**Driverless low-lift pallet truck for rental**

**Who and why**
- A rental firm lends driverless pallet trucks to warehouses for weeks or months. They change sites often and get hard use from people who don't own them.
- 200 trucks a year.

**Load**
- 1,500 kg, load centre 600 mm from the fork heel. Pallet and goods stand up to 1,400 mm high.
- Pallets to EN 13698-1, 800 x 1,200 mm, entered from the short end. The openings run from 72.5 to 300 mm off the middle and are 100 mm high.
- Carried pallets clear the floor by at least 80 mm. Full lift within 5 s.

**Travel**
- At least 1 m/s laden, ramps up to 4%.
- Turning radius at most 1,600 mm.
- Indoor floors, uneven by up to 10 mm.
- Finds its way without tape, wires or reflectors, as sites can't be altered.

**Size and mass**
- At most 950 mm wide, 1,850 mm long and 1,950 mm high.
- At most 450 kg, for tail-lifts.

**Energy**
- 48 V, six hours of mixed work, full recharge within 90 minutes.
- Docks by itself at the firm's chargers: two sprung contacts, 94 and 126 mm above the floor, 50 A.

**People**
- ISO 3691-4.
- Somebody will sit on the body (1,000 N) or pull at the screen and sensors (200 N).
- Carries the firm's 10-inch touch screen, VESA 75.

**Service**
- Battery or a load roller changed on site within 30 minutes, with hand tools.

**Cost**
- Build cost at most €15,000.
- Tooling at most €20,000 for the whole truck.

# The design

**What the pallet and the load dictate**

The pallet fixes the forks. At 180 mm wide and 560 over both, each runs from 100 to 280 off the middle, which leaves 27.5 mm inside and 20 outside. Lowered, their tops stand at 85, so they enter a 100 opening with 15 to spare. A lift of 115 brings them to 200 and the pallet's feet to 100 above the floor.

The payload weighs 14.7 kN. With the forks up, the load rollers stand 1,076 behind the drive wheel and the load's centre 915 behind it. The rollers carry 14.7 x 915 / 1,076 = 12.5 kN, and the front gets 2.2 kN.

**One wheel that drives and steers**

Two wheels driven at different speeds would save the steering motor. But the fork rollers can't swivel inside a low fork, so the truck would scrub them sideways in every turn. One steered drive wheel on the centre line avoids nearly all of that. It turns 92.5 degrees each way, so the truck can pivot about its roller line. The bumper's corner then sweeps a radius of about 1,390.

A rigid drive wheel between two rigid casters would hang free in a hollow. The casters therefore have sprung arms with 13 mm of travel. I estimate that at least 1.7 kN stays on the drive wheel of the empty truck.

**Fitting battery and pump beside the drive**

The motor stands upright on the steering axis, with the battery on its left and the hydraulic pack on its right. Placed behind the drive, even with its shortest side of 224 lengthwise, the battery would stretch the truck from 1,650 to 1,874, past the limit.

I estimate a mean draw of 380 W, or 2.28 kWh in six hours. A 48 V, 50 Ah lithium iron phosphate battery holds 2.4 kWh and weighs 28 kg. Lead-acid at 35 Wh/kg, four fifths usable, would weigh about 81 kg and take the truck from 400 to 453 kg.

**Raising heel and tips together**

A ball screw could lift the heel, but it would take every floor shock on its balls and need a brake to hold. A single-acting cylinder holds on a check valve, and its relief valve limits an overload. Fork frame and payload weigh about 16 kN, which the links' arc raises to 16.8 at the ram near the top of the lift. With pin friction I allow 19 kN: a 55 bore gives that at 80 bar. The relief opens at 88. A pump of 5 l/min moves the ram at 35 mm/s, so 114.5 mm of stroke takes 3.3 s. That needs 670 W of hydraulic power from a 1 kW motor.

Upper links and a lower rocker, both 115 between pins, guide the frame as they swing through 60 degrees. The heel plate starts and ends 25 mm from the body and moves further away between, so it traps no fingers. The rocker pulls one rod in each fork, and each rod swings a roller arm down.

The rod load peaks at pick-up. Each fork's rollers then carry 5.9 kN on an arm of 168, while the rod acts on only 25.8: 5.9 x 168 / 25.8 = 38 kN. The rods are 25 mm 42CrMo4 with rolled M25 x 1.5 threads, at 38,000 / 437 = 87 MPa. That is 43 of amplitude, against about 70 for threads rolled after tempering (VDI 2230). Right-hand and left-hand ends let a fitter level a fork by turning its rod in place. Each eye has two greased bushes, at 38,000 / (2 x 15 x 20) = 63 MPa against 140 allowed. Its 20 mm pin bends at 19,000 x 16.5 / 785 = 399 MPa against 750 at yield, and 200 of amplitude against about 400.

One roller a fork would carry over 6 kN. Two in a rocking bogie halve that, and at 80 mm diameter they hide under the lowered fork top.

**Torque at the wheel and at the steering ring**

Truck and load weigh 1,900 kg. On a 4% ramp with 2% rolling resistance they need 1,900 x 9.81 x 0.06 = 1,120 N, or 129 N m at a 230 wheel. A 1.5 kW motor gives 4.8 N m; through 30:1 at 92% that is 132 N m, with 330 at peak. At 3,000 rpm the truck does 1.2 m/s.

Turning the wheel on the spot under 5 kN takes about 0.7 x 5,000 x 0.075 / √8 = 93 N m. The 400 W servo, through 40:1 and a 5:1 ring gear, gives 215. The spring brake can lock the wheel, so grip limits braking to 0.7 x 5 = 3.5 kN. That tilts the slewing ring with 3.5 x 0.31 = 1.1 kN m, and its six M10 screws see up to 1.1 / (3 x 0.089) = 4.1 kN each.

**Seeing over the load**

A carried load reaches 1,500. The navigation lidar looks out above 1,700, on a steel lower mast and an aluminium upper one, and the truck stays 1,750 high. It maps the building itself, so a new site needs no floor work.

A bumper, a front scanner and two stop buttons act through a safety relay. Short-range sensors in the fork tips guard reversing.

**Plate work, because tooling is capped**

At 200 a year, castings for the arms and an injection mould for the body would use up the tooling money. Chassis, fork frame, rocker and arms are therefore welded from laser- or plasma-cut steel plate, folded where needed, with some sawn bar and tube. S355 serves the lift's levers, the heel plate and the inner frame, S235 the skins, rear wall, fork channels and most brackets. Pivots are reamed after welding, since heat pulls them out of line. Pins are turned and ground from quenched and tempered steel.

The cover is ABS, vacuum formed over one tool. This asks for draft: its sides taper 2.5 degrees and its top falls 1.5. The lenses are printed. Drive, slewing ring, cylinder, pump, battery, controllers and sensors are bought.

**Leads that must move**

The motor turns with the wheel, so its leads arch over the steering axis at a radius of about 85, between two clips. The fork sensors' leads stand in a loop of radius 50 that rolls with the lift. The hydraulic hose bends at 80, against 75 allowed. A steel tray keeps the harness off the linkage.

**Building and servicing it**

Shelf, ribs and cylinder cheeks are welded first, then milled and reamed while a tool can reach them. Rear wall, deck frame and skirt close round them. Casters, power pack and steered drive follow, then cylinder, fork frame, battery, mast and harness, and the cover near the end.

For service, four screws and one plug free the cover, and the battery slides out to the front. With the forks raised and the weight off, a roller's axle comes out after its circlips.

**Check against the brief**

- Load, 1,500 kg at 600: rods, their pins, eye bushes and cylinder hold by calculation; the welded frames are to be tested. Load height met for the lidar, with 200 mm of view above; stability in turns with so tall a load is to be tested.
- Pallet fit met. Floor clearance met, 100 mm, level within 2.5. Lift time met, 3.3 s.
- Speed met body first, 1.2 m/s; missed forks first, 0.3 m/s. Ramp to be tested: only 2% of the rated torque is in hand, and that hangs on the rolling resistance, though the peak torque covers starts. Above 2.1% resistance, long ramps need a stronger motor.
- Turning radius met, 1,390. Uneven floor met, 13 mm of travel.
- Navigation without site changes: to be tested.
- Size met: 848 x 1,650 x 1,750. Mass met, 400 kg.
- 48 V met. Six hours: to be tested, as the margin is only 5% and the safety scanners still to be added will eat into it; above a mean draw of 400 W the truck needs a bigger battery.
- Recharge not shown yet: 50 Ah at 50 A takes one hour, but the battery's maker must confirm that it accepts 50 A and tapers off within the other half hour. The bars sit at 94 and 126; docking by itself is to be tested. VESA 75 met.
- 200 N on screen and sensors: met by calculation for their brackets, which stay below yield (screen stand 200 x 262 / 314 = 167 MPa against 235, scanner bracket 200 x 118 / 82 = 288 against 355); the bought cases are to be tested. 1,000 N on the body: to be tested.
- ISO 3691-4: missed as drawn, since no safety scanner guards people in either direction; the rest is to be tested.
- Service time: to be tested. Build cost and tooling: not costed; both have to be added up from quotes, against €15,000 and €20,000, before release.

I accept some weak spots, but the first two must be cured and the steering's settled. The tip sensors see only 400 mm, so the truck reverses at 0.3 m/s. They are also just two narrow beams for a load 800 wide, and miss a person near its edge: safety scanners must watch the truck's whole width of 848, far enough out to stop from 1 m/s. Where they can see past the load has to be worked out, and they will raise the build cost. The bumper's 16 mm of travel can stop it only from about 0.1 m/s; above that the scanner must. People then depend on it alone, so the plain obstacle scanner in the nose must give way to a safety laser scanner to IEC 61496-3, low enough to see a person lying on the floor and with a field longer than the stopping distance from 1.2 m/s; it costs more and is too deep for the gap ahead of the turning drive, so the front must be redrawn round it. The model that follows has neither this scanner nor the ones for reversing, and no truck may go out to a site without both. The steering has no brake, so once a stop takes its drive's enable, only the 200:1 gearing holds the wheel: a laden test must show that it does, or the servo needs a brake. The lowered linkage clears the floor by just 21 mm. The heel, arm, rod and cylinder-foot pivots need regular grease.

design.py (build123d, millimetres) builds the pieces and their assembly, and ends with product, the parts list, where each made piece names the folder of its shop programs. Its other words: bodies: what moves as one, the first standing still; joins: how the copies of a body hold; joints: a tree, each at 0 in the pose drawn; stops: copies that meet at the end of a range; loops: pins that close a linkage; couples: gears, screws, belts and cables; rolls: how it runs on the floor; springs: their two ends; cables: drawn only; order: each copy with the way it comes from, and how far; show: about six seconds of the product at work; along: threaded on before the wire is fixed; carries: the load of its use; yearly: how many are made in a year; spec: the ratings, loads, sizes and flows of such a product; drives: what moves each axis; tools: tool points with their payload; unit: two parts of one bought reducer or screw. Part 1 of 5:

FILE: design.py
"""Driverless low-lift pallet truck, 1,500 kg. x runs across, y from the skirt's front to the fork tips, z up; forks lowered."""
import functools
import math

from build123d import *


X, Y, Z = (1, 0, 0), (0, 1, 0), (0, 0, 1)
NX, NY, NZ = (-1, 0, 0), (0, -1, 0), (0, 0, -1)
SIDES = (1, -1)
CUT = Mode.SUBTRACT
CLEAR = {3: 3.4, 4: 4.5, 5: 5.5, 6: 6.6, 8: 9, 10: 11, 12: 13.5}  # clearance holes, ISO 273
PITCH = {3: 0.5, 4: 0.7, 5: 0.8, 6: 1, 8: 1.25, 10: 1.5, 12: 1.75}  # coarse threads, ISO 261
DOWEL_TIGHT, DOWEL_LOOSE = 0.02, 0.03  # reamers under and over size, for the holes that hold an m6 dowel and those that slip over it
EDGE_BREAK = 0.4  # ground onto the cut edges of plates that are too large to tumble


def polar(radius, angle, centre=(0, 0)):
    return centre[0] + radius * math.cos(math.radians(angle)), centre[1] + radius * math.sin(math.radians(angle))


def ring_of(radius, count, first=0, centre=(0, 0)):
    return [polar(radius, first + k * 360 / count, centre) for k in range(count)]


def grid(xs, ys):
    return [(x, y) for x in xs for y in ys]


def pair(half, middle=0):
    return middle + half, middle - half


# Envelope
LENGTH, WIDTH, HEIGHT = 1650, 848, 1750
BUMPER_DEPTH, BUMPER_FRONT, BUMPER_Z = 24, 34, (36, 62)  # in front it leads scanner and charging bars by its travel of 16, ISO 13856-2
HALF = WIDTH / 2 - BUMPER_DEPTH
TIP_Y = LENGTH - BUMPER_FRONT

# Skirt, hoop and rear wall
SKIN_T, SKIRT_Z, CORNER_R, TAPER = 6, (35, 175), 130, 2.5
HOOP_Y, BODY_Y, DECK_Z, HOOP_CHAMFER, HOOP_R = 335, 440, 635, 38, 12
SLANT = math.tan(math.radians(TAPER))
CORNER_X = HALF - (HOOP_Y - CORNER_R) * SLANT - CORNER_R / math.cos(math.radians(TAPER))
CONSOLE_HALF, CONSOLE_Y, CONSOLE_R = 60, 165, 18
UNDER_DECK = DECK_Z - SKIN_T
WALL_T, WALL_ARCH, WALL_SLOT = 15, (295, 235), (54, 318, 604)
WALL_Y = BODY_Y - WALL_T
RAIL_T, RAIL_HALF, RAIL_TONGUE = 12, 352, (52, 250)
BUMPER_MID = sum(BUMPER_Z) / 2
BUMPER_SCREW_X, BUMPER_SCREW_Y, BUMPER_LEAD_X = 200, 400, 150

# Inner frame
RIB_T, RIB_UNDER, SHELF_T, SHELF_Z, SHELF_FRONT = 20, 225, 20, 310, 38
SHELF_TOP = SHELF_Z + SHELF_T
LEDGE_T, LEDGE_Z, LEDGE_Y = 15, 140, 240
LUG_T, LEVER_T = 12, 15
RIB_WAY, RIB_SLOT, HOSE_WAY, HOSE_WAY_D = (383, 266), (60, 50), (326, 274), 30
SHELF_WAYS = {48: [(-82, 385), (130, 355)], 36: [(150, 74)]}  # cable ways by their diameter
BEARER_T, BEARER_X, BEARER_FRONT, BEARER_RIM, BEARER_GAP = 10, (56, 300), 140, 28, 1

# Forks
FORK_TOP, FORK_BOTTOM, FORK_W, FORK_SPAN, FORK_T, FORK_R = 85, 25, 180, 560, 8, 10  # EN 13698-1 pallets are open from 72.5 to 300 off their middle, 100 high
FORK_X = (FORK_SPAN - FORK_W) / 2
FORK_UNDER = FORK_TOP - FORK_T
FINGER_GAP = 25  # ISO 13854: the heel plate never comes closer to the body
HEEL_Y, HEEL_T, HEEL_TOP, HEEL_NOTCH = BODY_Y + FINGER_GAP, 25, 615, 95
WEB_BEVEL = 11  # under the heel plate a fork web's top is bevelled from both faces, and is welded through
FORK_Y, FORK_END = HEEL_Y + HEEL_T, 1480
NOSE_W, TIP_GAP, TIP_BOTTOM, PIN_WAY = 60, 6, 34, 23
ROLLER_WINDOW, ARM_WINDOW = (1323, 80, 170), (1155, 110, 72)  # middle, width, length
ROD_SLOT = (36, 160)  # the rod rises into it
PALLET_SENSORS, FORK_LEAD, TIP_SENSOR_U = grid(pair(60), [104]), (70, 40), -54  # the pallet sensors look out of the heel plate at the pallet's end
LOOP_HEEL, LOOP_WALL, LOOP_Z, LOOP_CLIP = (230, 175), (130, 300), 326, 9  # the forks' leads roll between two clips of that bore in a standing loop, bent from that height on
LOOP_WAY, LOOP_WAY_D = (LOOP_WALL[0], 268), 30
SADDLE_AT, SADDLE, TIP_LEAD_U = (1090, 49), (10, 26, 9), 77  # a screw through the fork's side holds the tip sensor's lead clear of arm and rollers

LIFT, LINK = 115, 115
SWING = math.degrees(math.asin(LIFT / 2 / LINK))
ROLLER_D, ROLLER_W, ROLLER_PITCH = 80, 70, 110  # the tyres run 5 clear of the bogie's pin
ARM, ARM_CRANK, ROCKER_CRANK, TUBE_AT = 170, (36, 313), (34, 19), 52  # cranks: radius, angle
HEEL_PIN, ARM_PIN, RAM_PIN, FOOT_PIN = (385, 43), (1155, 65), (400, 440), (372, 195)
HEEL_BOSS, ARM_BOSS, END_BOSS = 20, 19, 18  # radii round the heel's pin, the arm's pin, and the pins of rods and bogies
ROCKER_PIN = polar(LINK, 180 - SWING, HEEL_PIN)
TOWER_PIN = polar(LINK, 180 - SWING, RAM_PIN)
ROD_FRONT, ROD_REAR = polar(*ROCKER_CRANK, HEEL_PIN), polar(*ARM_CRANK, ARM_PIN)
BOGIE_PIN = (ARM_PIN[0] + math.sqrt(ARM**2 - (ARM_PIN[1] - ROLLER_D / 2) ** 2), ROLLER_D / 2)
ROLLER_YS = pair(ROLLER_PITCH / 2, BOGIE_PIN[0])
ROD_SPAN = math.dist(ROD_FRONT, ROD_REAR)
ROD_ANGLE = math.degrees(math.atan2(ROD_REAR[1] - ROD_FRONT[1], ROD_REAR[0] - ROD_FRONT[0]))
ROD_D, ROD_PITCH, ROD_GRIP, ROD_THREAD = 25, 1.5, 25, 42  # right-hand in front, left-hand behind: turned in place, the rod levels its fork
ROD_FLATS, ROD_NUT = (22, 30, 150), (38, 7, 5, 2)  # across, long, from the front end; DIN 981 KM 5: diameter, height, its slots' width and depth
EYE_T, EYE_CROWN, EYE_TAILS, EYE_TAP, EYE_NECK = 35, 3, (60, 86), 30, (24, 25, 14)  # tails: front, rear; the neck's hollows: along, across, radius
EYE_BUSH_L, EYE_BUSH_U, EYE_LEAD_IN = 15, 9.5, 0.5  # two bushes to an eye, with the grease between them
EYE_NIPPLE_D, EYE_NIPPLE_BACK, EYE_NIPPLE_TAP, EYE_GREASE_D = 6, 40, 8, 8  # the nipple stands that far from the tail's end
ROD_LENGTH = round(ROD_SPAN - sum(EYE_TAILS) + 2 * ROD_GRIP)
ROCKER_TUBE, LINK_BAR = (45, 5, 2 * FORK_X + 74), (25, 100)  # diameter, wall, length; diameter, length
BRIDGE_Y, BRIDGE_T, BRIDGE_Z = 48, 20, (-39, 6)  # from the arm's pin
CRANK_BEVEL = 12  # at the bridge a crank's top and bottom edges are bevelled, filled with weld and ground flush
PIN_D, PIVOT_D, PIN_PLAY, AXLE_PLAY, PIN_END, PIN_PROUD = 20, 22, 0.05, 0.02, 3.5, 1
AXLE_FLOAT = 1  # end play between the circlips
GREASE_U, GREASE_D, GREASE_GROOVE, NIPPLE_D, NIPPLE_PITCH, NIPPLE_TAP = 28, 3, (2, 0.5), 10, 1, 8
GROOVE_W, GROOVE_DEPTH, CLIP_T = 1.3, 0.5, 1.2  # DIN 471
ROLL_PIN, CROSS_D = (5, 35), 5.5  # ISO 8752, and its hole in the pin that it locks
KEEPER_T, KEEPER_R, KEEPER_REACH, KEEPER_FLATS, KEEPER_SLOT, KEEPER_LIP = 2.5, 15, 26, 15, 3, 2
BUSH_D, SLEEVE_D, SLEEVE_PRESS, FLANGE_D, FLANGE_T = 23, 25, 0.05, 32, 5
SLEEVE_BORE, WASHER = PIVOT_D + SLEEVE_PRESS, (28, PIN_D + 0.1, 2)  # the bore closes to size as the bush is pressed in; DIN 988
SHIM, SPACER_RING_L, SIDE_PLAY = (30, PIVOT_D + 0.1, 2), 6, 0.5  # shims and washers are picked, 0.5 to 3.5 thick, to leave that play between the weldments
# Inner faces of the plates on each pin, from the middle of a fork or of the truck
LEVER_U = RIB_T / 2 + SPACER_RING_L + WASHER[2] + SIDE_PLAY
WEB_U = LEVER_U + LEVER_T + FLANGE_T + SHIM[2] + SIDE_PLAY
BOGIE_U, BOGIE_T, TOWER_U = ROLLER_W / 2 + WASHER[2], 10, 17.5
ARM_U, LINK_U = BOGIE_U + BOGIE_T + SPACER_RING_L + SIDE_PLAY, TOWER_U + LUG_T + WASHER[2] + SIDE_PLAY
AXLE_GRIP = 2 * (BOGIE_U + BOGIE_T) + AXLE_FLOAT
BOGIE_H, BOGIE_SWING, PEG_D, PEG_L = 2 * END_BOSS, (-8, 62), 8, 30
PEG_AT = polar((BOGIE_H + PEG_D) / 2 / math.cos(math.radians(BOGIE_SWING[1] - BOGIE_SWING[0]) / 2), 90 + sum(BOGIE_SWING) / 2, BOGIE_PIN)  # keeps the bogie from turning over
PEG_SEAT = PEG_D - 0.03
BEARING_D, BEARING_W = 47, 14  # 6204
RAM_SHUT = math.dist(FOOT_PIN, RAM_PIN)
RAM_STROKE = round(math.dist(FOOT_PIN, (RAM_PIN[0], RAM_PIN[1] + LIFT)) - RAM_SHUT, 1)
RAM_LEAN = math.atan2(RAM_PIN[0] - FOOT_PIN[0], RAM_PIN[1] - FOOT_PIN[1])
BORE, RAM_D, BARREL_D, BARREL_L, PISTON = 55, 40, 65, 200, (35, 60)
WORKING_BAR, RELIEF_BAR = 80, 88  # what the rated load takes with the pins' friction, and 110 % of that
RIB_IN, RIB_OUT = FORK_X - RIB_T / 2, FORK_X + RIB_T / 2

# Steered drive
STEER = (0, 175)
STEER_RANGE, STEER_STOP, STOP_R, STOP_D, STOP_L, STOP_LUG = 92.5, 95, 143, 20, 70, 24
STOP_SEAT = STOP_D - 0.03  # the m6 dowel is 0.04 tight
WHEEL_D, WHEEL_W, RIM_D, WHEEL_PCD, HUB_X = 230, 75, 190, 76, -10
AXLE_Z = WHEEL_D / 2
GEARBOX_TOP, LAYSHAFT_X, HELICAL_RATIO, BEVEL_RATIO = 276, 66, 5, 6
MODULE, RING_TEETH, PINION_TEETH, FACE_W, BACKLASH = 2.5, 100, 20, 28, 0.2
RING_BORE, RING_RACE, RING_PILOT, RING_SEAT = 150, 196, 160, (200, 0.5)  # the seat is faced under the shelf: diameter, depth
RING_H = SHELF_Z + RING_SEAT[1] - GEARBOX_TOP
LEAD_ANGLE = -27  # the motor stands turned so far, and its leads arch away from the steering servo
RING_SCREWS, GEAR_SCREWS = ring_of(89, 6), ring_of(109, 6, 30)
MOTOR_SCREWS, MOTOR_THREADS = (ring_of(67, 4, 45 + turn) for turn in (0, LEAD_ANGLE))
MOTOR_D, MOTOR_L, MOTOR_SHAFT = 120, 180, 19
SERVO_ANGLE = 30
SERVO = polar(MODULE * (RING_TEETH + PINION_TEETH) / 2, SERVO_ANGLE, STEER)
SERVO_PILOT, SERVO_SHAFT, SERVO_SCREWS, KEY_W, KEY_TO = 60, 22, ring_of(50, 4, 45), 6, 13.8  # key to DIN 6885
KEYWAY_W = KEY_W + 0.06  # D10, the sliding fit of DIN 6885: the pinion passes over its key and seats on the shoulder
HUB_D, HUB_L, END_WASHER, END_SINK = 40, 16, (28, 9, 3), (29, 8)  # an end screw draws the pinion against the shaft's shoulder
STOP_ANGLE = STEER_STOP + math.degrees(math.asin((STOP_LUG + STOP_D) / 2 / STOP_R))
STOPS = [polar(STOP_R, 90 + s * STOP_ANGLE, STEER) for s in SIDES]
HOME_SWITCH = polar(STOP_R, 90, STEER)
CASTER, CASTER_D, CASTER_W, CASTER_TRAIL, CASTER_HOLES = (280, 125), 100, 40, 35, grid(pair(40), pair(52.5))
CASTER_PIVOT, CASTER_SPRING, CASTER_STOP, CASTER_SWING = -75, (-38, 40, 7, (46, 115)), -20, 7  # y from the swivel; the spring's y, diameter, wire and ends; degrees upward

# Cover: rows of (z, x and y of the corner's centre, its radius)
COVER_STEP, COVER_T, COVER_BOTTOM, COVER_REAR = 1.5, 4.4, 176, 334
COVER_ROWS = [(130, CORNER_X - 2, CORNER_R, CORNER_R), (189, CORNER_X - 2, CORNER_R, CORNER_R), (208, 256, 135, 122), (234, 254, 136, 133), (566, 232, 162, 141), (643, 220, 226, 106)]
COVER_BLENDS, COVER_EDGE, COVER_FALL = (14, 8, 16, 45), 18, 1.5
RAMP, BAND_Y, BAND_R = 2, 308, 45
SIDE_PANEL = [(165, 100), (500, 100), (500, 530), (309, 530), (272, 318), (238, 287), (165, 270)]
SCOOP, SCOOP_FOOT, SCOOP_LEAN = [(54, -25), (240, -25), (142, 227), (83, 227)], (6, 295), 0.1
NOSE_WINDOW, STRIP_SLOT = (249, 78, 86), (418, 22, 222)  # middle z, width, height
LIGHT_CENTRE, LIGHT_R, LIGHT_ARC, LIGHT_W, LIGHT_Z = (226, 194), 122, (-78, 76), 14, 575
POST_Y, POST_W, POST_Z, COVER_SCREW_Z = 320.5, 29, (130, 490), (210, 470)
TAB_X, TAB_SIZE = 120, (40, 34)

# Deck fittings
BUTTON_Y, STOP_X, SELECTOR_X, START_XS, EYE_X, BUTTON_HOLE = 385, 285, 237, (-220, -140), 335, 22.3  # IEC 60947-5-1 holes
BUTTON_XS = (STOP_X, -STOP_X, SELECTOR_X, *START_XS)
ISOLATOR_Y, ISOLATOR_SCREWS, ISOLATOR_COLLAR, DECK_WAY = 205, pair(26), (30, 13.1, 5.8), (33, 312)
DECK_SCREWS = grid(pair(260), [360])
SCREEN_W, SCREEN_H, SCREEN_T, SCREEN_TILT, SCREEN_KNEE, VESA = 250, 165, 36, 18, (268, 733), 75
GLAND = (12, 15, 22, 6.6)  # pitch 1.5: thread, across flats, height, bore
STAND_T, STAND_W, STAND_HOLES = 8, 36, [(0, 296), (0, 322)]
CHARGE_Z, CHARGE_BLOCK, CHARGE_SCREWS, CHARGE_RAMP = 110, (150, 74, 16), grid(pair(58), pair(24)), 6
BAR, BAR_R, BAR_PITCH, BAR_SINK, BAR_PLAY, BAR_SCREWS = (80, 20, 10), 4, 32, 9, 0.6, pair(25)
SCANNER_Z, SCANNER_Y, SCANNER_W, SCANNER_SCREWS, NOSE_SCREWS = 215, 7, 50, pair(18), pair(20)
BRACKET_T = 3

# Mast and head
MAST_Y, MAST, MAST_WALL, MAST_TOP = 400, (90, 70), 4, 1240
FOOT, FOOT_T, FOOT_Y, FOOT_SCREWS = (150, 100), 10, 389, grid(pair(61), (352, 412))
FOOT_DOWEL, FOOT_DOWELS = (8, 24), grid(pair(61), [382])  # reamed together once the mast is aimed
MAST_WAY, MAST_WAY_D = (0, 393), 44
MAST_FRONT, MAST_BACK = MAST_Y - MAST[1] / 2, MAST_Y + MAST[1] / 2
POLE_D, POLE_WALL = 60, 8
CAP, CAP_T, CAP_SCREWS, CAP_DOWEL, CAP_DOWELS = (100, 80), 8, grid(pair(36), pair(25)), (6, 14), grid(pair(38), [0])  # screws and dowels
POLE_BOTTOM = MAST_TOP + 2 * CAP_T
HEAD_Z, HEAD_T, HEAD_W, HEAD_Y, HOOD_TOP, HOOD_T = 1640, 10, 150, (300, 440), 1700, 2
HEAD_TOP = HEAD_Z + HEAD_T
HEAD_SLOT, HOOD_SCREW_YS = (1672, 86, 20), (320, 400)
CHEEK, CHEEK_Y, CHEEK_SCREWS, CHEEK_HOLE = (100, 45), 360, pair(25), (10, 14)  # the hole's diameter, and its depth under the top
CHEEK_X = HEAD_W / 2 - HOOD_T - HEAD_T / 2
LIDAR_Y, LIDAR_D, LIDAR_TOP, LIDAR_SCREWS = 368, 70, 1745, grid(pair(44), pair(24))
SUN_CAP_D, SUN_CAP_SCREWS, HEAD_WAY = 95, ring_of(22, 3, 90), ((0, 412), 28)
CAMERA_Y, CAMERA_SCREWS = 316, pair(22)
SPOT, SPOT_W, SPOT_TILT, SPOT_BASE = (272, 1254), 100, 20, (1207, 1239)
BEACON_Z, LAMP_SCREWS, LAMP_WAY = 1180, pair(29), (381, 1195)
AERIAL_Z, AERIAL_T, AERIAL, STACK, SIDE_WAY_ZS = 768, 4, (76, 412), (100, 380), (688, 722)
STUDS = [AERIAL, (-AERIAL[0], AERIAL[1]), STACK]

# Electrics: (x, z) on the power panel, (y, z) on the control panel
PANEL_T, PANEL_X, PANEL_Z, PANEL_LEG = 6, (60, 385), (333, 598), (215, 289)  # its leg reaches down beside the shelf
PANEL_SCREWS = [(70, 341), (70, 574), (376, 297), (376, 574)]
CONTROLLER_AT, CONTROLLER_HOLES = (298, 362), grid(pair(68), pair(50))
DRIVE_AT, DRIVE_HOLES = (176, 400), [(0, y) for y in pair(58)]
RELAY_AT, RELAY_HOLES = (104, 400), [(0, y) for y in pair(58)]
CONTACTORS_AT, CONTACTOR_HOLES = [(x, 468) for x in (240, 294, 348)], [(0, y) for y in pair(35)]
FUSE_AT, FUSE_HOLES = (285, 536), [(x, 0) for x in pair(42)]  # 35 under the contact blocks of the deck's buttons
BRANCH_AT, BRANCH_HOLES = (152, 578), [(x, 0) for x in pair(54)]
SOUNDER_AT, SOUNDER_HOLES = (-84, 498), [(0, y) for y in pair(26)]  # on the rear wall, beside its slot
BOARD_AT, BOARD, BOARD_T, BOARD_HOLES, STANDOFF_L = (142, 514), (120, 80), 1.6, grid(pair(55), pair(35)), 8
CONTROL_Y, CONTROL_Z, CONTROL_SCREWS = (45, 325), (178, 306), grid((56, 280), (188, 296))
COMPUTER_AT, COMPUTER_HOLES = (252, 242), grid(pair(66), pair(30))
SWITCH_AT, SWITCH_HOLES = (156, 242), [(0, y) for y in pair(55)]
CONVERTER_AT, CONVERTER_HOLES = (99, 242), [(0, y) for y in pair(55)]
PACK_AT, PACK_BLOCK, PACK_SCREWS = (140, 278), (104, 104, 46), pair(41)
PACK_PLATE_T, PACK_PLATE_SCREWS = 8, [(72, 294), (72, 230), (208, 230)]
CLIP_BORE, CLIP_WALL, CLIP_W, CLIP_TAB = 19, 2, 15, 11  # DIN 3016; the screw stands CLIP_TAB from the bore
MOTOR_CLIP, PACK_CLIP_Z, LEAD_BRACKET_SCREWS = (-38, 543), 392, grid([-38], (0, 14))  # the motor's leads flex between these two clips
LIGHT_SOCKET_AT, LIGHT_SOCKET_HOLES = (-62, 62), [(x, 0) for x in pair(17)]  # on the shelf
DIODE_AT, DIODE_HOLES = (30, 62), [(x, 0) for x in pair(44)]  # on the shelf
SOCKET_AT, SOCKET_D, SOCKET_SCREWS = (385, 520), 30, pair(23)  # in the hoop's left side
BATTERY, BATTERY_X, BATTERY_FRONT = (224, 292, 235), -250, 129
ANGLE_LEG, ANGLE_L, ANGLE_T, ANGLE_HOLE, ANGLE_SCREWS, ANGLE_Y = 34, 90, 4, 22, pair(28), 300
HEIGHT_SWITCH_X, HEIGHT_SWITCH_SCREWS = -66, pair(15)
HEIGHT_SWITCH_ZS = pair(LIFT / 2 + 20, RAM_PIN[1] + LIFT / 2)[::-1]  # each sees the upper link's end, 6 away, in the last 4 of the lift

# What carries the harness
TRAY_T, TRAY_HALF, TRAY_Y, TRAY_Z, TRAY_LIP = 2, 85, (296, 414), 590, 16  # a roof over the lift linkage, with its ends turned down
TRAY_NECK, TRAY_SCREWS, TRAY_TIE_D, TRAY_TIES = 48, grid(pair(38), [264]), 5.5, grid(pair(64), range(310, 401, 18))
TIE_MOUNT, TIE_FLOOR, TIE_SLOT = (22, 14, 4.5), 2, (5.4, 1.4)
DECK_TIES, BEARER_TIES = grid((180, 320), [349]), grid((130, 220), [-BEARER_RIM / 2])
SHELF_TIES_ALONG, SHELF_TIES_ACROSS, SHELF_TIES_UNDER = grid([188], (140, 280)) + [(-93, 124), (-84, 300), (72, 312)], [(0, 270)], grid([-284], (180, 320))
RIB_TIES, WALL_TIES = [(37, 156), (62, 210)], grid([-118], (384, 540))
HEEL_LANE = 132
HEEL_TIES = [(x + FORK_LEAD[0], 104) for x in pair(FORK_X)] + grid((0, 170), [HEEL_LANE])


# ---------------------------------------------------------------- sketches and features that many pieces share
def place(point, way=Z, x_dir=None):
    """A frame at point whose z axis runs along way."""
    return Plane(point, x_dir=x_dir, z_dir=way).location


def outline(*corners):
    """A polygon; a third number rounds that corner."""
    points = [c[:2] for c in corners]
    if sum(a[0] * b[1] - a[1] * b[0] for a, b in zip(points, points[1:] + points[:1])) < 0:
        points.reverse()
    with BuildSketch() as sketch:
        Polygon(*points, align=None)
        for x, y, radius in (c for c in corners if len(c) == 3 and c[2]):
            fillet(sketch.vertices().sort_by_distance((x, y, 0))[0], radius)
    return sketch.sketch


def lever(*bosses):
    """The taut outline round bosses (x, y, radius), listed anticlockwise; radius 0 is a corner."""
    runs = []
    for (x0, y0, r0), (x1, y1, r1) in zip(bosses, bosses[1:] + bosses[:1]):
        out = math.degrees(math.atan2(y1 - y0, x1 - x0) - math.acos((r0 - r1) / math.hypot(x1 - x0, y1 - y0)))
        runs.append((polar(r0, out, (x0, y0)), polar(r1, out, (x1, y1)), out))
    with BuildSketch() as sketch:
        with BuildLine():
            for (x, y, r), before, after in zip(bosses, runs[-1:] + runs, runs):
                Line(*after[:2])
                if r:
                    ThreePointArc(before[1], polar(r, before[2] + (after[2] - before[2]) % 360 / 2, (x, y)), after[0])
        make_face()
    return sketch.sketch


def shifted(points, by, closed=False):
    """A chain of points moved square to its right by that much."""
    ways = [(Vector(b) - Vector(a)).normalized() for a, b in zip(points, points[1:] + points[:1] * closed)]
    meeting = zip(ways[-1:] + ways, ways) if closed else zip(ways[:1] + ways, ways + ways[-1:])
    return [(p[0] + by * (a.Y + b.Y) / (1 + a.dot(b)), p[1] - by * (a.X + b.X) / (1 + a.dot(b))) for p, (a, b) in zip(points, meeting)]


def folded(points, thickness, radius):
    """The section of bent sheet: one face runs through points, the metal lies to their right; radius is the inner one."""
    other, near, far = shifted(points, thickness), [points[0]], []
    for a, b, c, twin in zip(points, points[1:], points[2:], other[1:]):
        right = (b[0] - a[0]) * (c[1] - b[1]) < (b[1] - a[1]) * (c[0] - b[0])
        near.append((*b, radius + thickness * right))
        far.append((*twin, radius + thickness * (not right)))
    return outline(*near, points[-1], other[-1], *far[::-1], other[0])


def gear(teeth, backlash):
    """Involute teeth of 20 degrees, the first one on +x."""
    pitch = MODULE * teeth / 2
    base, root, tip = pitch * math.cos(math.radians(20)), pitch - 1.25 * MODULE, pitch + MODULE
    roll = lambda r: math.tan(math.acos(min(base / r, 1))) - math.acos(min(base / r, 1))
    half = lambda r: math.degrees((math.pi * MODULE / 2 - backlash) / (2 * pitch) + roll(pitch) - roll(r))
    radii = [max(base, root) + (tip - max(base, root)) * k / 4 for k in range(5)]
    edges = []
    for middle in (k * 360 / teeth for k in range(teeth)):
        for s in SIDES:
            edges.append(Edge.make_spline([Vector(polar(r, middle + s * half(r))) for r in radii]))
            if base > root:
                edges.append(Edge.make_line(polar(root, middle + s * half(root)), polar(base, middle + s * half(base))))
        edges.append(Edge.make_three_point_arc(*(polar(tip, middle + s * half(tip)) for s in (-1, 0, 1))))
        edges.append(Edge.make_three_point_arc(*(polar(root, middle + a) for a in (half(root), 180 / teeth, 360 / teeth - half(root)))))
    return Face(Wire(edges))


def holes(diameter, points):
    """Round holes in the open sketch."""
    with Locations(*points):
        Circle(diameter / 2, mode=CUT)


def block(xs, ys, zs, mode=Mode.ADD, radius=0):
    """A box between those limits; radius rounds its upright edges."""
    size = [max(v) - min(v) for v in (xs, ys, zs)]
    box = Solid.make_box(*size, Plane((min(xs), min(ys), min(zs))))
    add(box.fillet(radius, box.edges().filter_by(Axis.Z)) if radius else box, mode=mode)


def boss(diameter, length, points=((0, 0, 0),), way=Z, mode=Mode.ADD):
    """Cylinders that start at points and run along way."""
    with Locations(*(place(p, way) for p in points)):
        Cylinder(diameter / 2, length, align=(Align.CENTER, Align.CENTER, Align.MIN), mode=mode)


def bore(diameter, depth, points=((0, 0, 0),), way=Z):
    boss(diameter, depth, points, way, CUT)


def blind_thread(size, depth, points, way, pitch=None):
    """A tapped hole, with the core drilled on for two and a half pitches."""
    pitch = pitch or PITCH[size]
    bore(size, depth, points, way)
    bore(size - pitch, depth + 2.5 * pitch, points, way)


def edges_at(shape, way, *levels):
    """The edges that lie square to way, at one of those levels."""
    return [e for e in shape.edges() for at in levels if all(abs((e @ t).dot(Vector(way)) - at) < 0.001 for t in (0, 0.3, 1))]


def break_edges(edges, but=()):
    chamfer([e for e in edges if e not in but], EDGE_BREAK)


def level(points, z):
    return [(*p, z) for p in points]


def moved(points, by):
    return [(x + by[0], y + by[1]) for x, y in points]


def turned(*corners):
    """A solid of revolution about z from (radius, z) corners."""
    with BuildPart() as part:
        with BuildSketch(Plane.XZ):
            add(outline(*corners))
        revolve(axis=Axis.Z)
    return part.part


def tube(diameter, inner, length, start=0):
    with BuildPart() as part:
        with BuildSketch(Plane.XY.offset(start)):
            Circle(diameter / 2)
            Circle(inner / 2, mode=CUT)
        extrude(amount=length)
    return part.part


def side_x(y):
    """The skirt's outer face, which tapers toward the front."""
    return HALF - (HOOP_Y - y) * SLANT


def rel(point, origin):
    return point[0] - origin[0], point[1] - origin[1]


# ---------------------------------------------------------------- chassis weldment (MIG), on the truck's datum
# Shelf, ribs and cylinder cheeks are welded first, and this inner frame is milled and reamed while it is open on all sides.
# Towers, rear wall, hoop, skirt and ledges are then welded round it, with a bar through each pair of bores.
def make_skirt(dressed=True):
    end = HOOP_Y - 0.3
    with BuildPart() as part:
        with BuildSketch(Plane.XY.offset(SKIRT_Z[0])):
            add(folded([(side_x(end), end), (side_x(0), 0), (-side_x(0), 0), (-side_x(end), end)], SKIN_T, CORNER_R - SKIN_T))
        extrude(amount=SKIRT_Z[1] - SKIRT_Z[0])
        if dressed:
            break_edges([*edges_at(part, Z, *SKIRT_Z), *part.edges().filter_by(Axis.Z).sort_by(Axis.Y)[-4:]])
        with BuildSketch(Plane.XZ):
            with Locations((0, CHARGE_Z)):
                RectangleRounded(BAR[0], BAR_PITCH + BAR[1] + 4, 6)  # way for the charging leads
            with Locations(*moved(CHARGE_SCREWS, (0, CHARGE_Z))):
                Circle(5 / 2)
            with Locations(*grid(pair(BUMPER_SCREW_X), [BUMPER_MID])):
                Circle(CLEAR[6] / 2)
            with Locations((BUMPER_LEAD_X, BUMPER_MID)):
                Circle(9 / 2)
        extrude(amount=-SKIN_T, mode=CUT)
    return part.part


def arch_corners(inset, bottom):
    """The hoop's outer corners, seen from the front."""
    half, top, chamfer = HALF - inset, DECK_Z - inset, HOOP_CHAMFER - inset * (2 - math.sqrt(2))
    return [(-half, bottom), (-half, top - chamfer), (chamfer - half, top), (half - chamfer, top), (half, top - chamfer), (half, bottom)]


def make_hoop(dressed=True):
    """The dark rear frame: sides, deck and console from one blank."""
    with BuildPart() as part:
        with BuildSketch(Plane.XZ.offset(-BODY_Y)):
            add(folded(arch_corners(0, SKIRT_Z[0]), SKIN_T, HOOP_R))
        extrude(amount=BODY_Y - HOOP_Y)
        with BuildSketch(Plane.XY.offset(UNDER_DECK)):
            add(outline((-CONSOLE_HALF, HOOP_Y), (-CONSOLE_HALF, CONSOLE_Y, CONSOLE_R), (CONSOLE_HALF, CONSOLE_Y, CONSOLE_R), (CONSOLE_HALF, HOOP_Y)))
        extrude(amount=SKIN_T)
        if dressed:  # from the deck, the chamfers run on down both sides
            break_edges([e for e in edges_at(part, Z, DECK_Z) if abs(e.center().X) < EYE_X] + edges_at(part, Z, SKIRT_Z[0]))
        for diameter, points in ((BUTTON_HOLE, grid(BUTTON_XS, [BUTTON_Y])), (CLEAR[12], grid(pair(EYE_X), [BUTTON_Y])), (CLEAR[8], FOOT_SCREWS),
                                 (MAST_WAY_D, [MAST_WAY]), (CLEAR[6], STAND_HOLES), (14, [(0, ISOLATOR_Y)]), (12, [DECK_WAY]), (CLEAR[5], [(0, ISOLATOR_Y + y) for y in ISOLATOR_SCREWS] + DECK_SCREWS)):
            bore(diameter, SKIN_T, level(points, UNDER_DECK))
        bore(CLEAR[6], 2 * HALF, [(-HALF, BUMPER_SCREW_Y, BUMPER_MID)], X)
        bore(FOOT_DOWEL[0] - DOWEL_TIGHT, SKIN_T, level(FOOT_DOWELS, UNDER_DECK))
        bore(SOCKET_D + 0.5, SKIN_T, [(-HALF, *SOCKET_AT)], X)  # service socket
        bore(4, SKIN_T, [(-HALF, SOCKET_AT[0] + y, SOCKET_AT[1]) for y in SOCKET_SCREWS], X)
    return part.part


DOUBLER_Y = HOOP_Y + 3


def make_deck_doubler():  # takes the threads of mast, screen stand and lifting eyes
    front, (half, tip) = DOUBLER_Y, RAIL_TONGUE
    with BuildPart() as part:
        with BuildSketch():
            add(outline((-RAIL_HALF, WALL_Y), (-RAIL_HALF, front, 10), (-half, front, 3), (-half, tip, 10), (half, tip, 10), (half, front, 3), (RAIL_HALF, front, 10), (RAIL_HALF, WALL_Y)))
            holes(40, grid(BUTTON_XS, [BUTTON_Y]))
            holes(12, grid(pair(EYE_X), [BUTTON_Y]))
            holes(8, FOOT_SCREWS)
            holes(FOOT_DOWEL[0] - DOWEL_TIGHT, FOOT_DOWELS)
            holes(6, STAND_HOLES + TRAY_SCREWS)
            holes(CLEAR[5], DECK_SCREWS)
            holes(4, DECK_TIES)
            holes(18, [DECK_WAY])
            holes(MAST_WAY_D, [MAST_WAY])
        extrude(amount=RAIL_T)
    return part.part


def make_cover_bearer():  # lies just under the cover's top, so that one may lean or sit on it
    (inner, outer), front, rim = BEARER_X, BEARER_FRONT - DOUBLER_Y, BEARER_RIM
    with BuildPart() as part:
        with BuildSketch():
            add(outline((inner, 0), (inner, front, 10), (outer, front, 70), (outer, 0)))
            add(outline((inner + rim, -rim, 12), (inner + rim, front + rim, 12), (outer - rim, front + rim, 70 - rim), (outer - rim, -rim, 12)), mode=CUT)
            holes(4, BEARER_TIES)
        extrude(amount=BEARER_T / 2, both=True)
    return part.part


LOOP_SCREWS = moved((LOOP_HEEL, LOOP_WALL), (-LOOP_CLIP / 2 - CLIP_TAB, 0))


def make_rear_wall(dressed=True):
    corners, (arch, rise), (slot, low, high) = arch_corners(SKIN_T, SKIRT_Z[0]), WALL_ARCH, WALL_SLOT
    with BuildPart() as part:
        with BuildSketch(Plane.XZ):
            add(outline(corners[0], *((*c, HOOP_R + 2) for c in corners[1:-1]), corners[-1], (arch, SKIRT_Z[0]), (arch, rise, 15), (-arch, rise, 15), (-arch, SKIRT_Z[0])))
            with Locations((0, (low + high) / 2)):
                RectangleRounded(2 * slot, high - low, 12, mode=CUT)
            holes(LOOP_WAY_D, [LOOP_WAY])
            holes(6, PANEL_SCREWS + [LOOP_SCREWS[1]])
            holes(4, [(HEIGHT_SWITCH_X, middle + z) for middle in HEIGHT_SWITCH_ZS for z in HEIGHT_SWITCH_SCREWS] + moved(SOUNDER_HOLES, SOUNDER_AT) + WALL_TIES)
        extrude(amount=-WALL_T)
        if dressed:  # feet, arch and slot; the rest of its rim is welded to the hoop
            break_edges(e for e in edges_at(part, Y, 0, WALL_T) if not e.is_closed and (e.center().Z < SKIRT_Z[1] or abs(e.center().X) < arch and e.center().Z < high + 1))
    return part.part


PACK_HOLES = [(PACK_AT[0] + y, PACK_AT[1]) for y in PACK_SCREWS]


def make_rib():  # carries the rocker's pivot
    y, z = ROCKER_PIN
    with BuildPart() as part:
        with BuildSketch(Plane.YZ):
            add(outline((SKIN_T, LEDGE_Z), (y - 42, LEDGE_Z, 15), (y - 22, z - 26, 22), (y + 24, z - 26, 22), (y + 24, 170, 40), (y + 60, RIB_UNDER, 40), (WALL_Y, RIB_UNDER),
                        (WALL_Y, SHELF_Z), (SHELF_FRONT, SHELF_Z), (SHELF_FRONT, 200, 15), (SKIN_T, SKIRT_Z[1] - 5)))
            holes(BUSH_D, [ROCKER_PIN])
            with Locations(RIB_WAY):
                SlotOverall(*RIB_SLOT, mode=CUT)
            holes(HOSE_WAY_D, [HOSE_WAY])
            holes(20, PACK_HOLES)  # room for the screws' heads
            holes(8, PACK_PLATE_SCREWS)
            holes(6, CONTROL_SCREWS)
            holes(4, RIB_TIES)
        extrude(amount=RIB_T / 2, both=True)
    return part.part


ANGLE_PLACES = [place((BATTERY_X, BATTERY_FRONT, SHELF_TOP), Z, X), place((BATTERY_X + BATTERY[0] / 2, ANGLE_Y, SHELF_TOP), Z, Y)]
ANGLE_FEET = [tuple((p * Pos(x, -ANGLE_HOLE, 0)).position)[:2] for p in ANGLE_PLACES for x in ANGLE_SCREWS]


def make_drive_shelf(faced=True):
    slot, left, step = WEB_U, BATTERY_X - BATTERY[0] / 2 - 10, BATTERY_FRONT - ANGLE_LEG - 4
    with BuildPart() as part:
        with BuildSketch():
            add(outline((-RIB_OUT - 8, SHELF_FRONT, 10), (RIB_OUT, SHELF_FRONT, 10), (RIB_OUT, WALL_Y), (slot, WALL_Y), (slot, HOOP_Y, 10), (-slot, HOOP_Y, 10), (-slot, WALL_Y),
                        (left, WALL_Y), (left, step, 70), (-RIB_OUT - 8, step, 10)))
            holes(RING_PILOT, [STEER])
            holes(SERVO_PILOT, [SERVO])
            holes(CLEAR[10], moved(RING_SCREWS, STEER))
            holes(6, moved(SERVO_SCREWS, SERVO) + ANGLE_FEET)
            holes(4, moved(DIODE_HOLES, DIODE_AT) + moved(LIGHT_SOCKET_HOLES, LIGHT_SOCKET_AT) + SHELF_TIES_ALONG + SHELF_TIES_ACROSS + SHELF_TIES_UNDER)
            holes(STOP_SEAT, STOPS)
            holes(12, [HOME_SWITCH])
            for diameter, points in SHELF_WAYS.items():
                holes(diameter, points)
        extrude(amount=SHELF_T)
        if faced:
            bore(*RING_SEAT, [(*STEER, 0)])
        blind_thread(6, 14, [(x, SHELF_FRONT, SHELF_T / 2) for x in NOSE_SCREWS], Y)
    return part.part


def make_caster_ledge():
    inner = lambda y: side_x(y) - SKIN_T / math.cos(math.radians(TAPER))
    with BuildPart() as part:
        with BuildSketch():
            add(outline((RIB_OUT, SKIN_T), (inner(SKIN_T), SKIN_T, CORNER_R - SKIN_T), (inner(LEDGE_Y), LEDGE_Y), (RIB_OUT, LEDGE_Y)))
            holes(8, moved(CASTER_HOLES, CASTER))
        extrude(amount=LEDGE_T / 2, both=True)
    return part.part


def roll_pin_hole(at=(0, 0), way=Z):
    """Through the plate from edge to edge, across the pin at (y, z)."""
    bore(ROLL_PIN[0], 160, [Vector(0, *at) - Vector(way) * 80], way)


def make_link_tower(cross_drilled=True):
    z = SHELF_TOP - TOWER_PIN[1]
    with BuildPart() as part:
        with BuildSketch(Plane.YZ):
            add(lever((0, 0, 21), (-22, z, 0), (30, z, 0)))
            holes(PIN_D, [(0, 0)])
        extrude(amount=LUG_T / 2, both=True)
        if cross_drilled:
            roll_pin_hole(way=Y)
    return part.part


def make_cylinder_cheek(cross_drilled=True):  # its front edge slants back, clear of the hose end as the cylinder rocks
    (front, top), (back, low) = rel((HOOP_Y, SHELF_Z), FOOT_PIN), rel((WALL_Y, WALL_ARCH[1] + 5), FOOT_PIN)
    with BuildPart() as part:
        with BuildSketch(Plane.YZ):
            add(lever((0, 0, 28), (back, low, 0), (back, top, 0), (front, top, 0)))
            holes(PIVOT_D, [(0, 0)])
        extrude(amount=LUG_T / 2, both=True)
        if cross_drilled:
            roll_pin_hole(way=Y)
    return part.part


def make_cover_post():
    with BuildPart() as part:
        with BuildSketch(Plane.YZ):
            with Locations((0, sum(POST_Z) / 2)):
                RectangleRounded(POST_W, POST_Z[1] - POST_Z[0], 4)
            holes(6, grid([0], COVER_SCREW_Z))
        extrude(amount=SKIN_T / 2, both=True)
    return part.part


def make_cover_tab():  # backs the cover's lower lip
    with BuildPart() as part:
        with BuildSketch(Plane.XZ):
            RectangleRounded(*TAB_SIZE, 4)
        extrude(amount=-SKIN_T)
    return part.part


# ---------------------------------------------------------------- fork frame weldment (MIG)
HEEL_GLANDS = moved(grid(pair(FORK_X), [0]), FORK_LEAD)


def make_heel_plate(dressed=True):
    with BuildPart() as part:
        with BuildSketch(Plane.XZ):
            half = FORK_SPAN / 2
            add(outline((-half, FORK_BOTTOM), (half, FORK_BOTTOM), (half, HEEL_TOP, 40), (-half, HEEL_TOP, 40)))
            with Locations(*grid(pair(FORK_X), [0])):
                Rectangle(2 * (WEB_U + LUG_T) + 0.4, 2 * HEEL_NOTCH + 0.4, mode=CUT)
            holes(12, HEEL_GLANDS + PALLET_SENSORS)
        extrude(amount=-HEEL_T)
        if dressed:
            break_edges(edges_at(part, Y, 0, HEEL_T) + edges_at(part, Z, FORK_BOTTOM), but=part.edges().filter_by(lambda e: e.is_closed))
        for size, depth, points in ((6, 13, LOOP_SCREWS[:1]), (4, 9, HEEL_TIES)):
            blind_thread(size, depth, [(x, 0, z) for x, z in points], Y)
    return part.part


def make_fork(pin_way=True, dressed=True):
    half = FORK_W / 2
    with BuildPart() as part:
        with BuildSketch(Plane.XZ.offset(-FORK_END)):
            add(folded([(-half, FORK_BOTTOM), (-half, FORK_TOP), (half, FORK_TOP), (half, FORK_BOTTOM)], FORK_T, FORK_R))
        extrude(amount=FORK_END - FORK_Y)
        with BuildSketch(Plane.XY.offset(FORK_UNDER)):
            for y, width, length in (ROLLER_WINDOW, ARM_WINDOW):
                with Locations((0, y)):
                    RectangleRounded(width, length, 6)
            with Locations((0, FORK_Y)):
                SlotOverall(2 * ROD_SLOT[1], ROD_SLOT[0], rotation=90)
        extrude(amount=FORK_T, mode=CUT)
        if dressed:
            break_edges(edges_at(part, Z, FORK_BOTTOM, FORK_UNDER, FORK_TOP), but=edges_at(part, X, *pair(half - FORK_T - FORK_R)))
        if pin_way:
            with Locations(*(Plane((side * half, *ARM_PIN), z_dir=(side, 0, 0)) for side in (-1, 1))):  # the arm's pin goes in here
                CounterSinkHole(PIN_WAY / 2, PIN_WAY / 2 + EDGE_BREAK, depth=half, counter_sink_angle=90)
        bore(CLEAR[5], FORK_T, [(half, *SADDLE_AT)], NX)
    return part.part


def make_fork_web(cross_drilled=True, dressed=True):  # takes the rod's pull from the heel pin to the arm's pin, whose boss stands in the fork's window
    (y, z), low, groove = HEEL_PIN, FORK_BOTTOM + 8, HEEL_NOTCH - WEB_BEVEL
    shoulder = (y + 30, HEEL_NOTCH, 0)
    with BuildPart() as part:
        with BuildSketch(Plane.YZ):
            add(lever((y, z, HEEL_BOSS), (FORK_Y, low - 6, 0), (FORK_Y, HEEL_NOTCH, 0), shoulder))
            add(outline(shoulder, (HEEL_Y, groove), (HEEL_Y + WEB_BEVEL, HEEL_NOTCH)), mode=CUT)
            add(outline((FORK_Y, HEEL_NOTCH), (FORK_Y, groove), (FORK_Y - WEB_BEVEL, HEEL_NOTCH)), mode=CUT)
            add(outline((FORK_Y, low), (ARM_PIN[0] - 60, low), (ARM_PIN[0], ARM_PIN[1] - ARM_BOSS), (ARM_PIN[0], FORK_UNDER), (FORK_Y, FORK_UNDER)))
            with Locations(ARM_PIN):
                Circle(ARM_BOSS)
            holes(PIVOT_D, [HEEL_PIN, ARM_PIN])
        extrude(amount=LUG_T / 2, both=True)
        if dressed:
            break_edges(edges_at(part, X, *pair(LUG_T / 2)), but=[*edges_at(part, Z, FORK_UNDER), *part.edges().filter_by(lambda e: e.is_closed)])
        if cross_drilled:
            roll_pin_hole(HEEL_PIN)
            roll_pin_hole(ARM_PIN)
    return part.part


# The nose runs straight on the inner side and tapers on the outer; the left one is the right one turned over
TIP_L, TIP_HALF = TIP_Y - FORK_END, FORK_W / 2 - 1
TIP_NOSE, TIP_SENSOR_Z = TIP_L - 2, (TIP_BOTTOM + FORK_UNDER) / 2


def make_tip_plate():  # flush with the fork, so that it enters a pallet
    with BuildPart() as part:
        with BuildSketch():
            add(outline((-TIP_HALF, TIP_GAP, 3), (TIP_HALF + 1, TIP_GAP, 3), (NOSE_W - TIP_HALF + 1, TIP_L, 20), (-TIP_HALF, TIP_L, 20)))
        extrude(amount=FORK_T / 2, both=True)
    return part.part


def make_tip_rim():
    start = FORK_T * math.sin(math.atan2(2 * TIP_HALF - NOSE_W, TIP_NOSE - TIP_GAP))
    with BuildPart() as part:
        with BuildSketch():
            add(folded([(-TIP_HALF, 0), (-TIP_HALF, TIP_NOSE), (NOSE_W - TIP_HALF, TIP_NOSE), (TIP_HALF, start)], FORK_T, FORK_R))
        extrude(amount=(FORK_UNDER - TIP_BOTTOM) / 2, both=True)
        bore(18, FORK_T, [(TIP_SENSOR_U, TIP_NOSE, 0)], NY)  # tip sensor
    return part.part


def make_ram_bracket(cross_drilled=True):
    back = HEEL_Y - RAM_PIN[0]
    with BuildPart() as part:
        with BuildSketch(Plane.YZ):
            add(lever((0, 0, 26), (back, -64, 0), (back, 26, 0)))
            holes(PIN_D, [(0, 0)])
        extrude(amount=LUG_T / 2, both=True)
        if cross_drilled:
            roll_pin_hole()
    return part.part


ROCKER_TUBE_AT = polar(TUBE_AT, 180 - SWING)
LINK_END = polar(LINK, 180 - SWING)
LINK_MID = polar(LINK / 2, 180 - SWING)
KEEPER_ANGLES = {ROD_FRONT: 125, ROD_REAR: 75, ROCKER_PIN: -SWING}  # from each short pin to its keeper's screw
KEEPER_SCREWS = {at: polar(KEEPER_REACH, angle, at) for at, angle in KEEPER_ANGLES.items()}


def make_rocker_lever():
    crank = polar(*ROCKER_CRANK)
    with BuildPart() as part:
        with BuildSketch(Plane.YZ):
            add(lever((0, 0, HEEL_BOSS), (*crank, END_BOSS + 2), (*polar(TUBE_AT / 2, 120), 40), (*LINK_END, 22), (*ROCKER_TUBE_AT, 36)))
            holes(SLEEVE_D, [(0, 0)])
            holes(PIN_D, [crank, LINK_END])
            holes(5, [rel(KEEPER_SCREWS[at], HEEL_PIN) for at in (ROD_FRONT, ROCKER_PIN)])
            holes(ROCKER_TUBE[0] + 0.4, [ROCKER_TUBE_AT])
        extrude(amount=LEVER_T / 2, both=True)
    return part.part


def make_rocker_tube():
    diameter, wall, length = ROCKER_TUBE
    return tube(diameter, diameter - 2 * wall, length, -length / 2)


def make_upper_link():
    with BuildPart() as part:
        with BuildSketch(Plane.YZ):
            with Locations(LINK_MID):
                SlotCenterToCenter(LINK, 48, rotation=-SWING)
            holes(BUSH_D, [(0, 0), LINK_END])
            holes(LINK_BAR[0] + 0.4, [LINK_MID])
        extrude(amount=LEVER_T / 2, both=True)
    return part.part


def make_link_bar():
    with BuildPart() as part:
        Cylinder(LINK_BAR[0] / 2, LINK_BAR[1])
    return part.part


def make_arm_crank():
    crank = polar(*ARM_CRANK)
    with BuildPart() as part:
        with BuildSketch(Plane.YZ):
            add(lever((0, 0, ARM_BOSS), (*crank, END_BOSS), (BRIDGE_Y, BRIDGE_Z[0], 0), (BRIDGE_Y, BRIDGE_Z[1], 0)))
            for edge, outward in zip(BRIDGE_Z, (-CRANK_BEVEL, CRANK_BEVEL)):
                add(outline((BRIDGE_Y, edge - outward), (BRIDGE_Y, edge + outward), (BRIDGE_Y - 2 * CRANK_BEVEL, edge + outward)), mode=CUT)
            holes(SLEEVE_D, [(0, 0)])
            holes(PIN_D, [crank])
            holes(5, [rel(KEEPER_SCREWS[ROD_REAR], ARM_PIN)])
        extrude(amount=LEVER_T / 2, both=True)
    return part.part


def make_arm_bridge():
    with BuildPart() as part:
        with BuildSketch(Plane.YZ):
            with Locations((BRIDGE_T / 2, sum(BRIDGE_Z) / 2)):
                Rectangle(BRIDGE_T, BRIDGE_Z[1] - BRIDGE_Z[0])
        extrude(amount=ARM_U, both=True)
    return part.part


def make_arm_side(cross_drilled=True):
    end, peg = rel(BOGIE_PIN, ARM_PIN), rel(PEG_AT, ARM_PIN)
    with BuildPart() as part:
        with BuildSketch(Plane.YZ):
            add(lever((*end, END_BOSS), (*peg, 9), (BRIDGE_Y - 8, BRIDGE_Z[1], 0), (BRIDGE_Y - 8, BRIDGE_Z[0] - 3, 0)))
            holes(PIN_D, [end])
            holes(PEG_SEAT, [peg])
        extrude(amount=LEVER_T / 2, both=True)
        if cross_drilled:
            roll_pin_hole(end)
    return part.part

def make_bogie_plate():
    with BuildPart() as part:
        with BuildSketch(Plane.YZ):
            SlotCenterToCenter(ROLLER_PITCH, BOGIE_H)
            holes(BUSH_D, [(0, 0)])
            holes(PIN_D, grid(pair(ROLLER_PITCH / 2), [0]))
        extrude(amount=BOGIE_T / 2, both=True)
    return part.part


def eye_outline(tail, necked=False):
    """The rear eye's neck passes under the arm's pin."""
    along, across, radius = EYE_NECK
    with BuildSketch() as sketch:
        with Locations((-EYE_CROWN, 0)):
            Circle(END_BOSS)
            Rectangle(tail + EYE_CROWN, 2 * END_BOSS, align=(Align.MIN, Align.CENTER))
        if necked:
            holes(2 * radius, grid([along], pair(across)))
    return sketch.sketch


def rod_eye(tail, necked=False):
    """Grease goes from the nipple into the room behind the rod, and on along the axis between the two bushes."""
    core, nipple = (ROD_D - ROD_PITCH) / 2, [(0, tail - EYE_NIPPLE_BACK, END_BOSS)]
    with BuildPart() as part:
        with BuildSketch(Plane.YZ):
            add(eye_outline(tail, necked))
            holes(BUSH_D, [(0, 0)])
        extrude(amount=EYE_T / 2, both=True)
        chamfer(part.edges().filter_by(GeomType.CIRCLE).filter_by(lambda e: e.is_closed), EYE_LEAD_IN)
        blind_thread(ROD_D, EYE_TAP, [(0, tail, 0)], NY, ROD_PITCH)
        with Locations(place((0, tail - EYE_TAP - 2.5 * ROD_PITCH, 0), NY)):
            Cone(core, 0, core * math.tan(math.radians(31)), align=(Align.CENTER, Align.CENTER, Align.MIN), mode=CUT)
        bore(EYE_GREASE_D, tail, way=Y)
        bore(EYE_NIPPLE_D, EYE_NIPPLE_TAP, nipple, NZ)
        bore(EYE_NIPPLE_D - PITCH[EYE_NIPPLE_D], END_BOSS, nipple, NZ)
    return part.part


def make_front_rod_eye():
    return rod_eye(EYE_TAILS[0])


def make_rear_rod_eye():  # left-hand thread
    return rod_eye(EYE_TAILS[1], necked=True)


def make_pull_rod():  # M25 x 1.5, rolled; 38 kN as it picks up the rated load, 42 MPa of amplitude in the threads
    across, length, start = ROD_FLATS
    with BuildPart() as part:
        boss(ROD_D, ROD_LENGTH)
        chamfer(part.edges().filter_by(GeomType.CIRCLE), 1)
        for s in SIDES:
            block((s * across / 2, s * ROD_D), pair(ROD_D), (start, start + length), CUT)
    return part.part


def slotted_nut():
    diameter, height, width, depth = ROD_NUT
    with BuildPart() as part:
        with BuildSketch():
            Circle(diameter / 2)
            with PolarLocations(diameter / 2, 4):
                Rectangle(2 * depth, width, mode=CUT)
            holes(ROD_D, [(0, 0)])
        extrude(amount=height)
    return part.part


# No pin turns in its plates: a keeper holds each short pin by two flats, a roll pin each of the others
SLOT_U = LEVER_U + LEVER_T - (KEEPER_SLOT - KEEPER_T) / 2
PIVOT_HALF, AXLE_HALF = WEB_U + LUG_T + PIN_PROUD, AXLE_GRIP / 2 + PIN_END
PINS = {"Short pin": (PIN_D - PIN_PLAY, -LEVER_U - LEVER_T - PIN_PROUD, SLOT_U + KEEPER_SLOT + KEEPER_LIP),
        "Long pin": (PIN_D - PIN_PLAY, *pair(-LINK_U - LEVER_T - PIN_PROUD)), "Bogie pin": (PIN_D - PIN_PLAY, *pair(-ARM_U - LEVER_T - PIN_PROUD)),
        "Pivot pin": (PIVOT_D - PIN_PLAY, -PIVOT_HALF, PIVOT_HALF), "Roller axle": (PIN_D - AXLE_PLAY, -AXLE_HALF, AXLE_HALF)}  # diameter, ends
CROSS_US = {"Long pin": TOWER_U + LUG_T / 2, "Bogie pin": ARM_U + LEVER_T / 2, "Pivot pin": WEB_U + LUG_T / 2}
PIN_CHAMFER = 0.8


def pin(name):
    diameter, start, end = PINS[name]
    with BuildPart() as part:
        boss(diameter, end - start, [(0, 0, start)])
        chamfer(part.edges().filter_by(GeomType.CIRCLE), PIN_CHAMFER)
        if name in CROSS_US:
            bore(CROSS_D, 2 * diameter, [(0, diameter, CROSS_US[name])], NY)
    return part.part


def make_short_pin():
    with BuildPart() as part:
        add(pin("Short pin"))
        for s in SIDES:
            block(pair(PIN_D), (s * KEEPER_FLATS / 2, s * PIN_D), (SLOT_U, SLOT_U + KEEPER_SLOT), CUT)
    return part.part


def make_pin_keeper():
    with BuildPart() as part:
        with BuildSketch():
            add(lever((0, 0, KEEPER_R), (KEEPER_REACH, 0, 7)))
            with Locations((-KEEPER_R + PIN_D / 4 + 0.3, 0)):
                RectangleRounded(2 * KEEPER_R + PIN_D / 2, KEEPER_FLATS + 0.3, 2, mode=CUT)
            holes(CLEAR[5], [(KEEPER_REACH, 0)])
        extrude(amount=KEEPER_T)
    return part.part


def make_long_pin():
    return pin("Long pin")


def make_bogie_pin():
    return pin("Bogie pin")


def make_roller_axle():  # slides through bearings and plates, so that a roller is changed with circlip pliers
    with BuildPart() as part:
        add(pin("Roller axle"))
        for start in (AXLE_GRIP / 2, -AXLE_GRIP / 2 - GROOVE_W):
            add(tube(PIN_D + 2, PIN_D - 2 * GROOVE_DEPTH, GROOVE_W, start), mode=CUT)
    return part.part


GREASE_DEPTH = PIVOT_HALF + GREASE_U + GREASE_D


def make_pivot_pin():  # one nipple feeds both bushes, through holes that lie square to the load
    with BuildPart() as part:
        add(pin("Pivot pin"))
        bore(NIPPLE_D, NIPPLE_TAP, [(0, 0, -PIVOT_HALF)])
        bore(NIPPLE_D - NIPPLE_PITCH, GREASE_DEPTH, [(0, 0, -PIVOT_HALF)])
        bore(GREASE_D, PIVOT_D / 2, [(0, 0, u) for u in pair(GREASE_U)], Y)
    return part.part


SLEEVE_L, SLEEVE_CHAMFER, GREASE_Z = LEVER_T - 0.5, 0.5, GREASE_U - LEVER_U - LEVER_T


def make_flanged_bush():
    inner, outer, c, (width, depth) = SLEEVE_BORE / 2, (SLEEVE_D + SLEEVE_PRESS) / 2, SLEEVE_CHAMFER, GREASE_GROOVE
    with BuildPart() as part:
        add(turned((inner, -SLEEVE_L), (outer - c, -SLEEVE_L), (outer, c - SLEEVE_L), (outer, 0), (FLANGE_D / 2, 0), (FLANGE_D / 2, FLANGE_T), (inner + c, FLANGE_T), (inner, FLANGE_T - c)))
        bore(SLEEVE_BORE + 2 * depth, width, [(0, 0, GREASE_Z - width / 2)])
    return part.part


SPACER = (28, 3.5, ROLLER_W - 2 * BEARING_W)  # diameter, wall, length


def make_bearing_spacer():
    diameter, wall, length = SPACER
    return tube(diameter, diameter - 2 * wall, length, -length / 2)


def make_spacer_ring():
    diameter, wall, _ = SPACER
    return tube(diameter, diameter - 2 * wall, SPACER_RING_L)


def make_steering_pinion():
    with BuildPart() as part:
        extrude(gear(PINION_TEETH, BACKLASH), amount=FACE_W, dir=Z)
        boss(HUB_D, HUB_L, [(0, 0, FACE_W)])
        bore(SERVO_SHAFT, FACE_W + HUB_L)
        block((0, KEY_TO), pair(KEYWAY_W / 2), (0, FACE_W + HUB_L), CUT)
        bore(*END_SINK)
    return part.part


# ---------------------------------------------------------------- cover and its lights; t is the depth under the frame's outer faces
COVER_RUN_OUT = 400


def plan(z, x, y, radius):
    corner = polar(radius, -TAPER, (x, y))
    end = (corner[0] + (COVER_RUN_OUT - corner[1]) * SLANT, COVER_RUN_OUT)
    with BuildSketch(Plane.XY.offset(z)) as sketch:
        with BuildLine():
            mirror([RadiusArc((x, y - radius), corner, -radius), Line(corner, end)], Plane.YZ)
            Line((-x, y - radius), (x, y - radius))
            Line(end, (-end[0], end[1]))
        make_face()
    return sketch.sketch.face()


def rows_within(t):
    """The cover's rows, moved inward square to its surface."""
    reach = lambda row, a: row[1] * math.cos(a) - row[2] * math.sin(a) + row[3]
    spans = [[((reach(q, a) - reach(p, a)) / (q[0] - p[0]), reach(p, a), p[0]) for a in (0, math.pi / 4, math.pi / 2)] for p, q in zip(COVER_ROWS, COVER_ROWS[1:])]
    out_at = lambda span, z: span[1] + span[0] * (z - span[2]) - t * math.hypot(1, span[0])
    rows = []
    for k, (z, *_) in enumerate(COVER_ROWS):
        near = spans[max(k - 1, 0):k + 1]
        if len(near) == 2:
            z += sum((out_at(above, z) - out_at(below, z)) / (below[0] - above[0]) * weight for below, above, weight in zip(*near, (0.4, 0.6, 0)))
        side, corner, front = (sum(out_at(span[i], z) for span in near) / len(near) for i in range(3))
        radius = (side + front - math.sqrt(2) * corner) / (2 - math.sqrt(2))
        rows.append((z, side - radius, radius - front, radius))
    return rows


@functools.cache
def cover_hull(t):
    """Lip, groove, leaning face, shoulder and top."""
    rows = rows_within(t)
    with BuildPart() as part:
        loft([plan(*row) for row in rows], ruled=True)
        split(bisect_by=Plane((0, BAND_Y, DECK_Z - 1.5), z_dir=(0, *polar(1, 90 + COVER_FALL))).offset(-t), keep=Keep.BOTTOM)
        fillet([e for e in part.faces().sort_by(Axis.Z)[-1].edges() if e.center().Y < COVER_RUN_OUT - 1], COVER_EDGE - t)
        for (z, *_), blend, hollow in zip(rows[1:], COVER_BLENDS, (False, True, False, False)):
            crease = [e for e in part.edges() if all(abs(p.Z - z) < 0.001 for p in (e @ 0, e @ 0.5, e @ 1)) and e.center().Y < COVER_RUN_OUT - 1]
            fillet(crease, blend + t if hollow else blend - t)
    return part.part
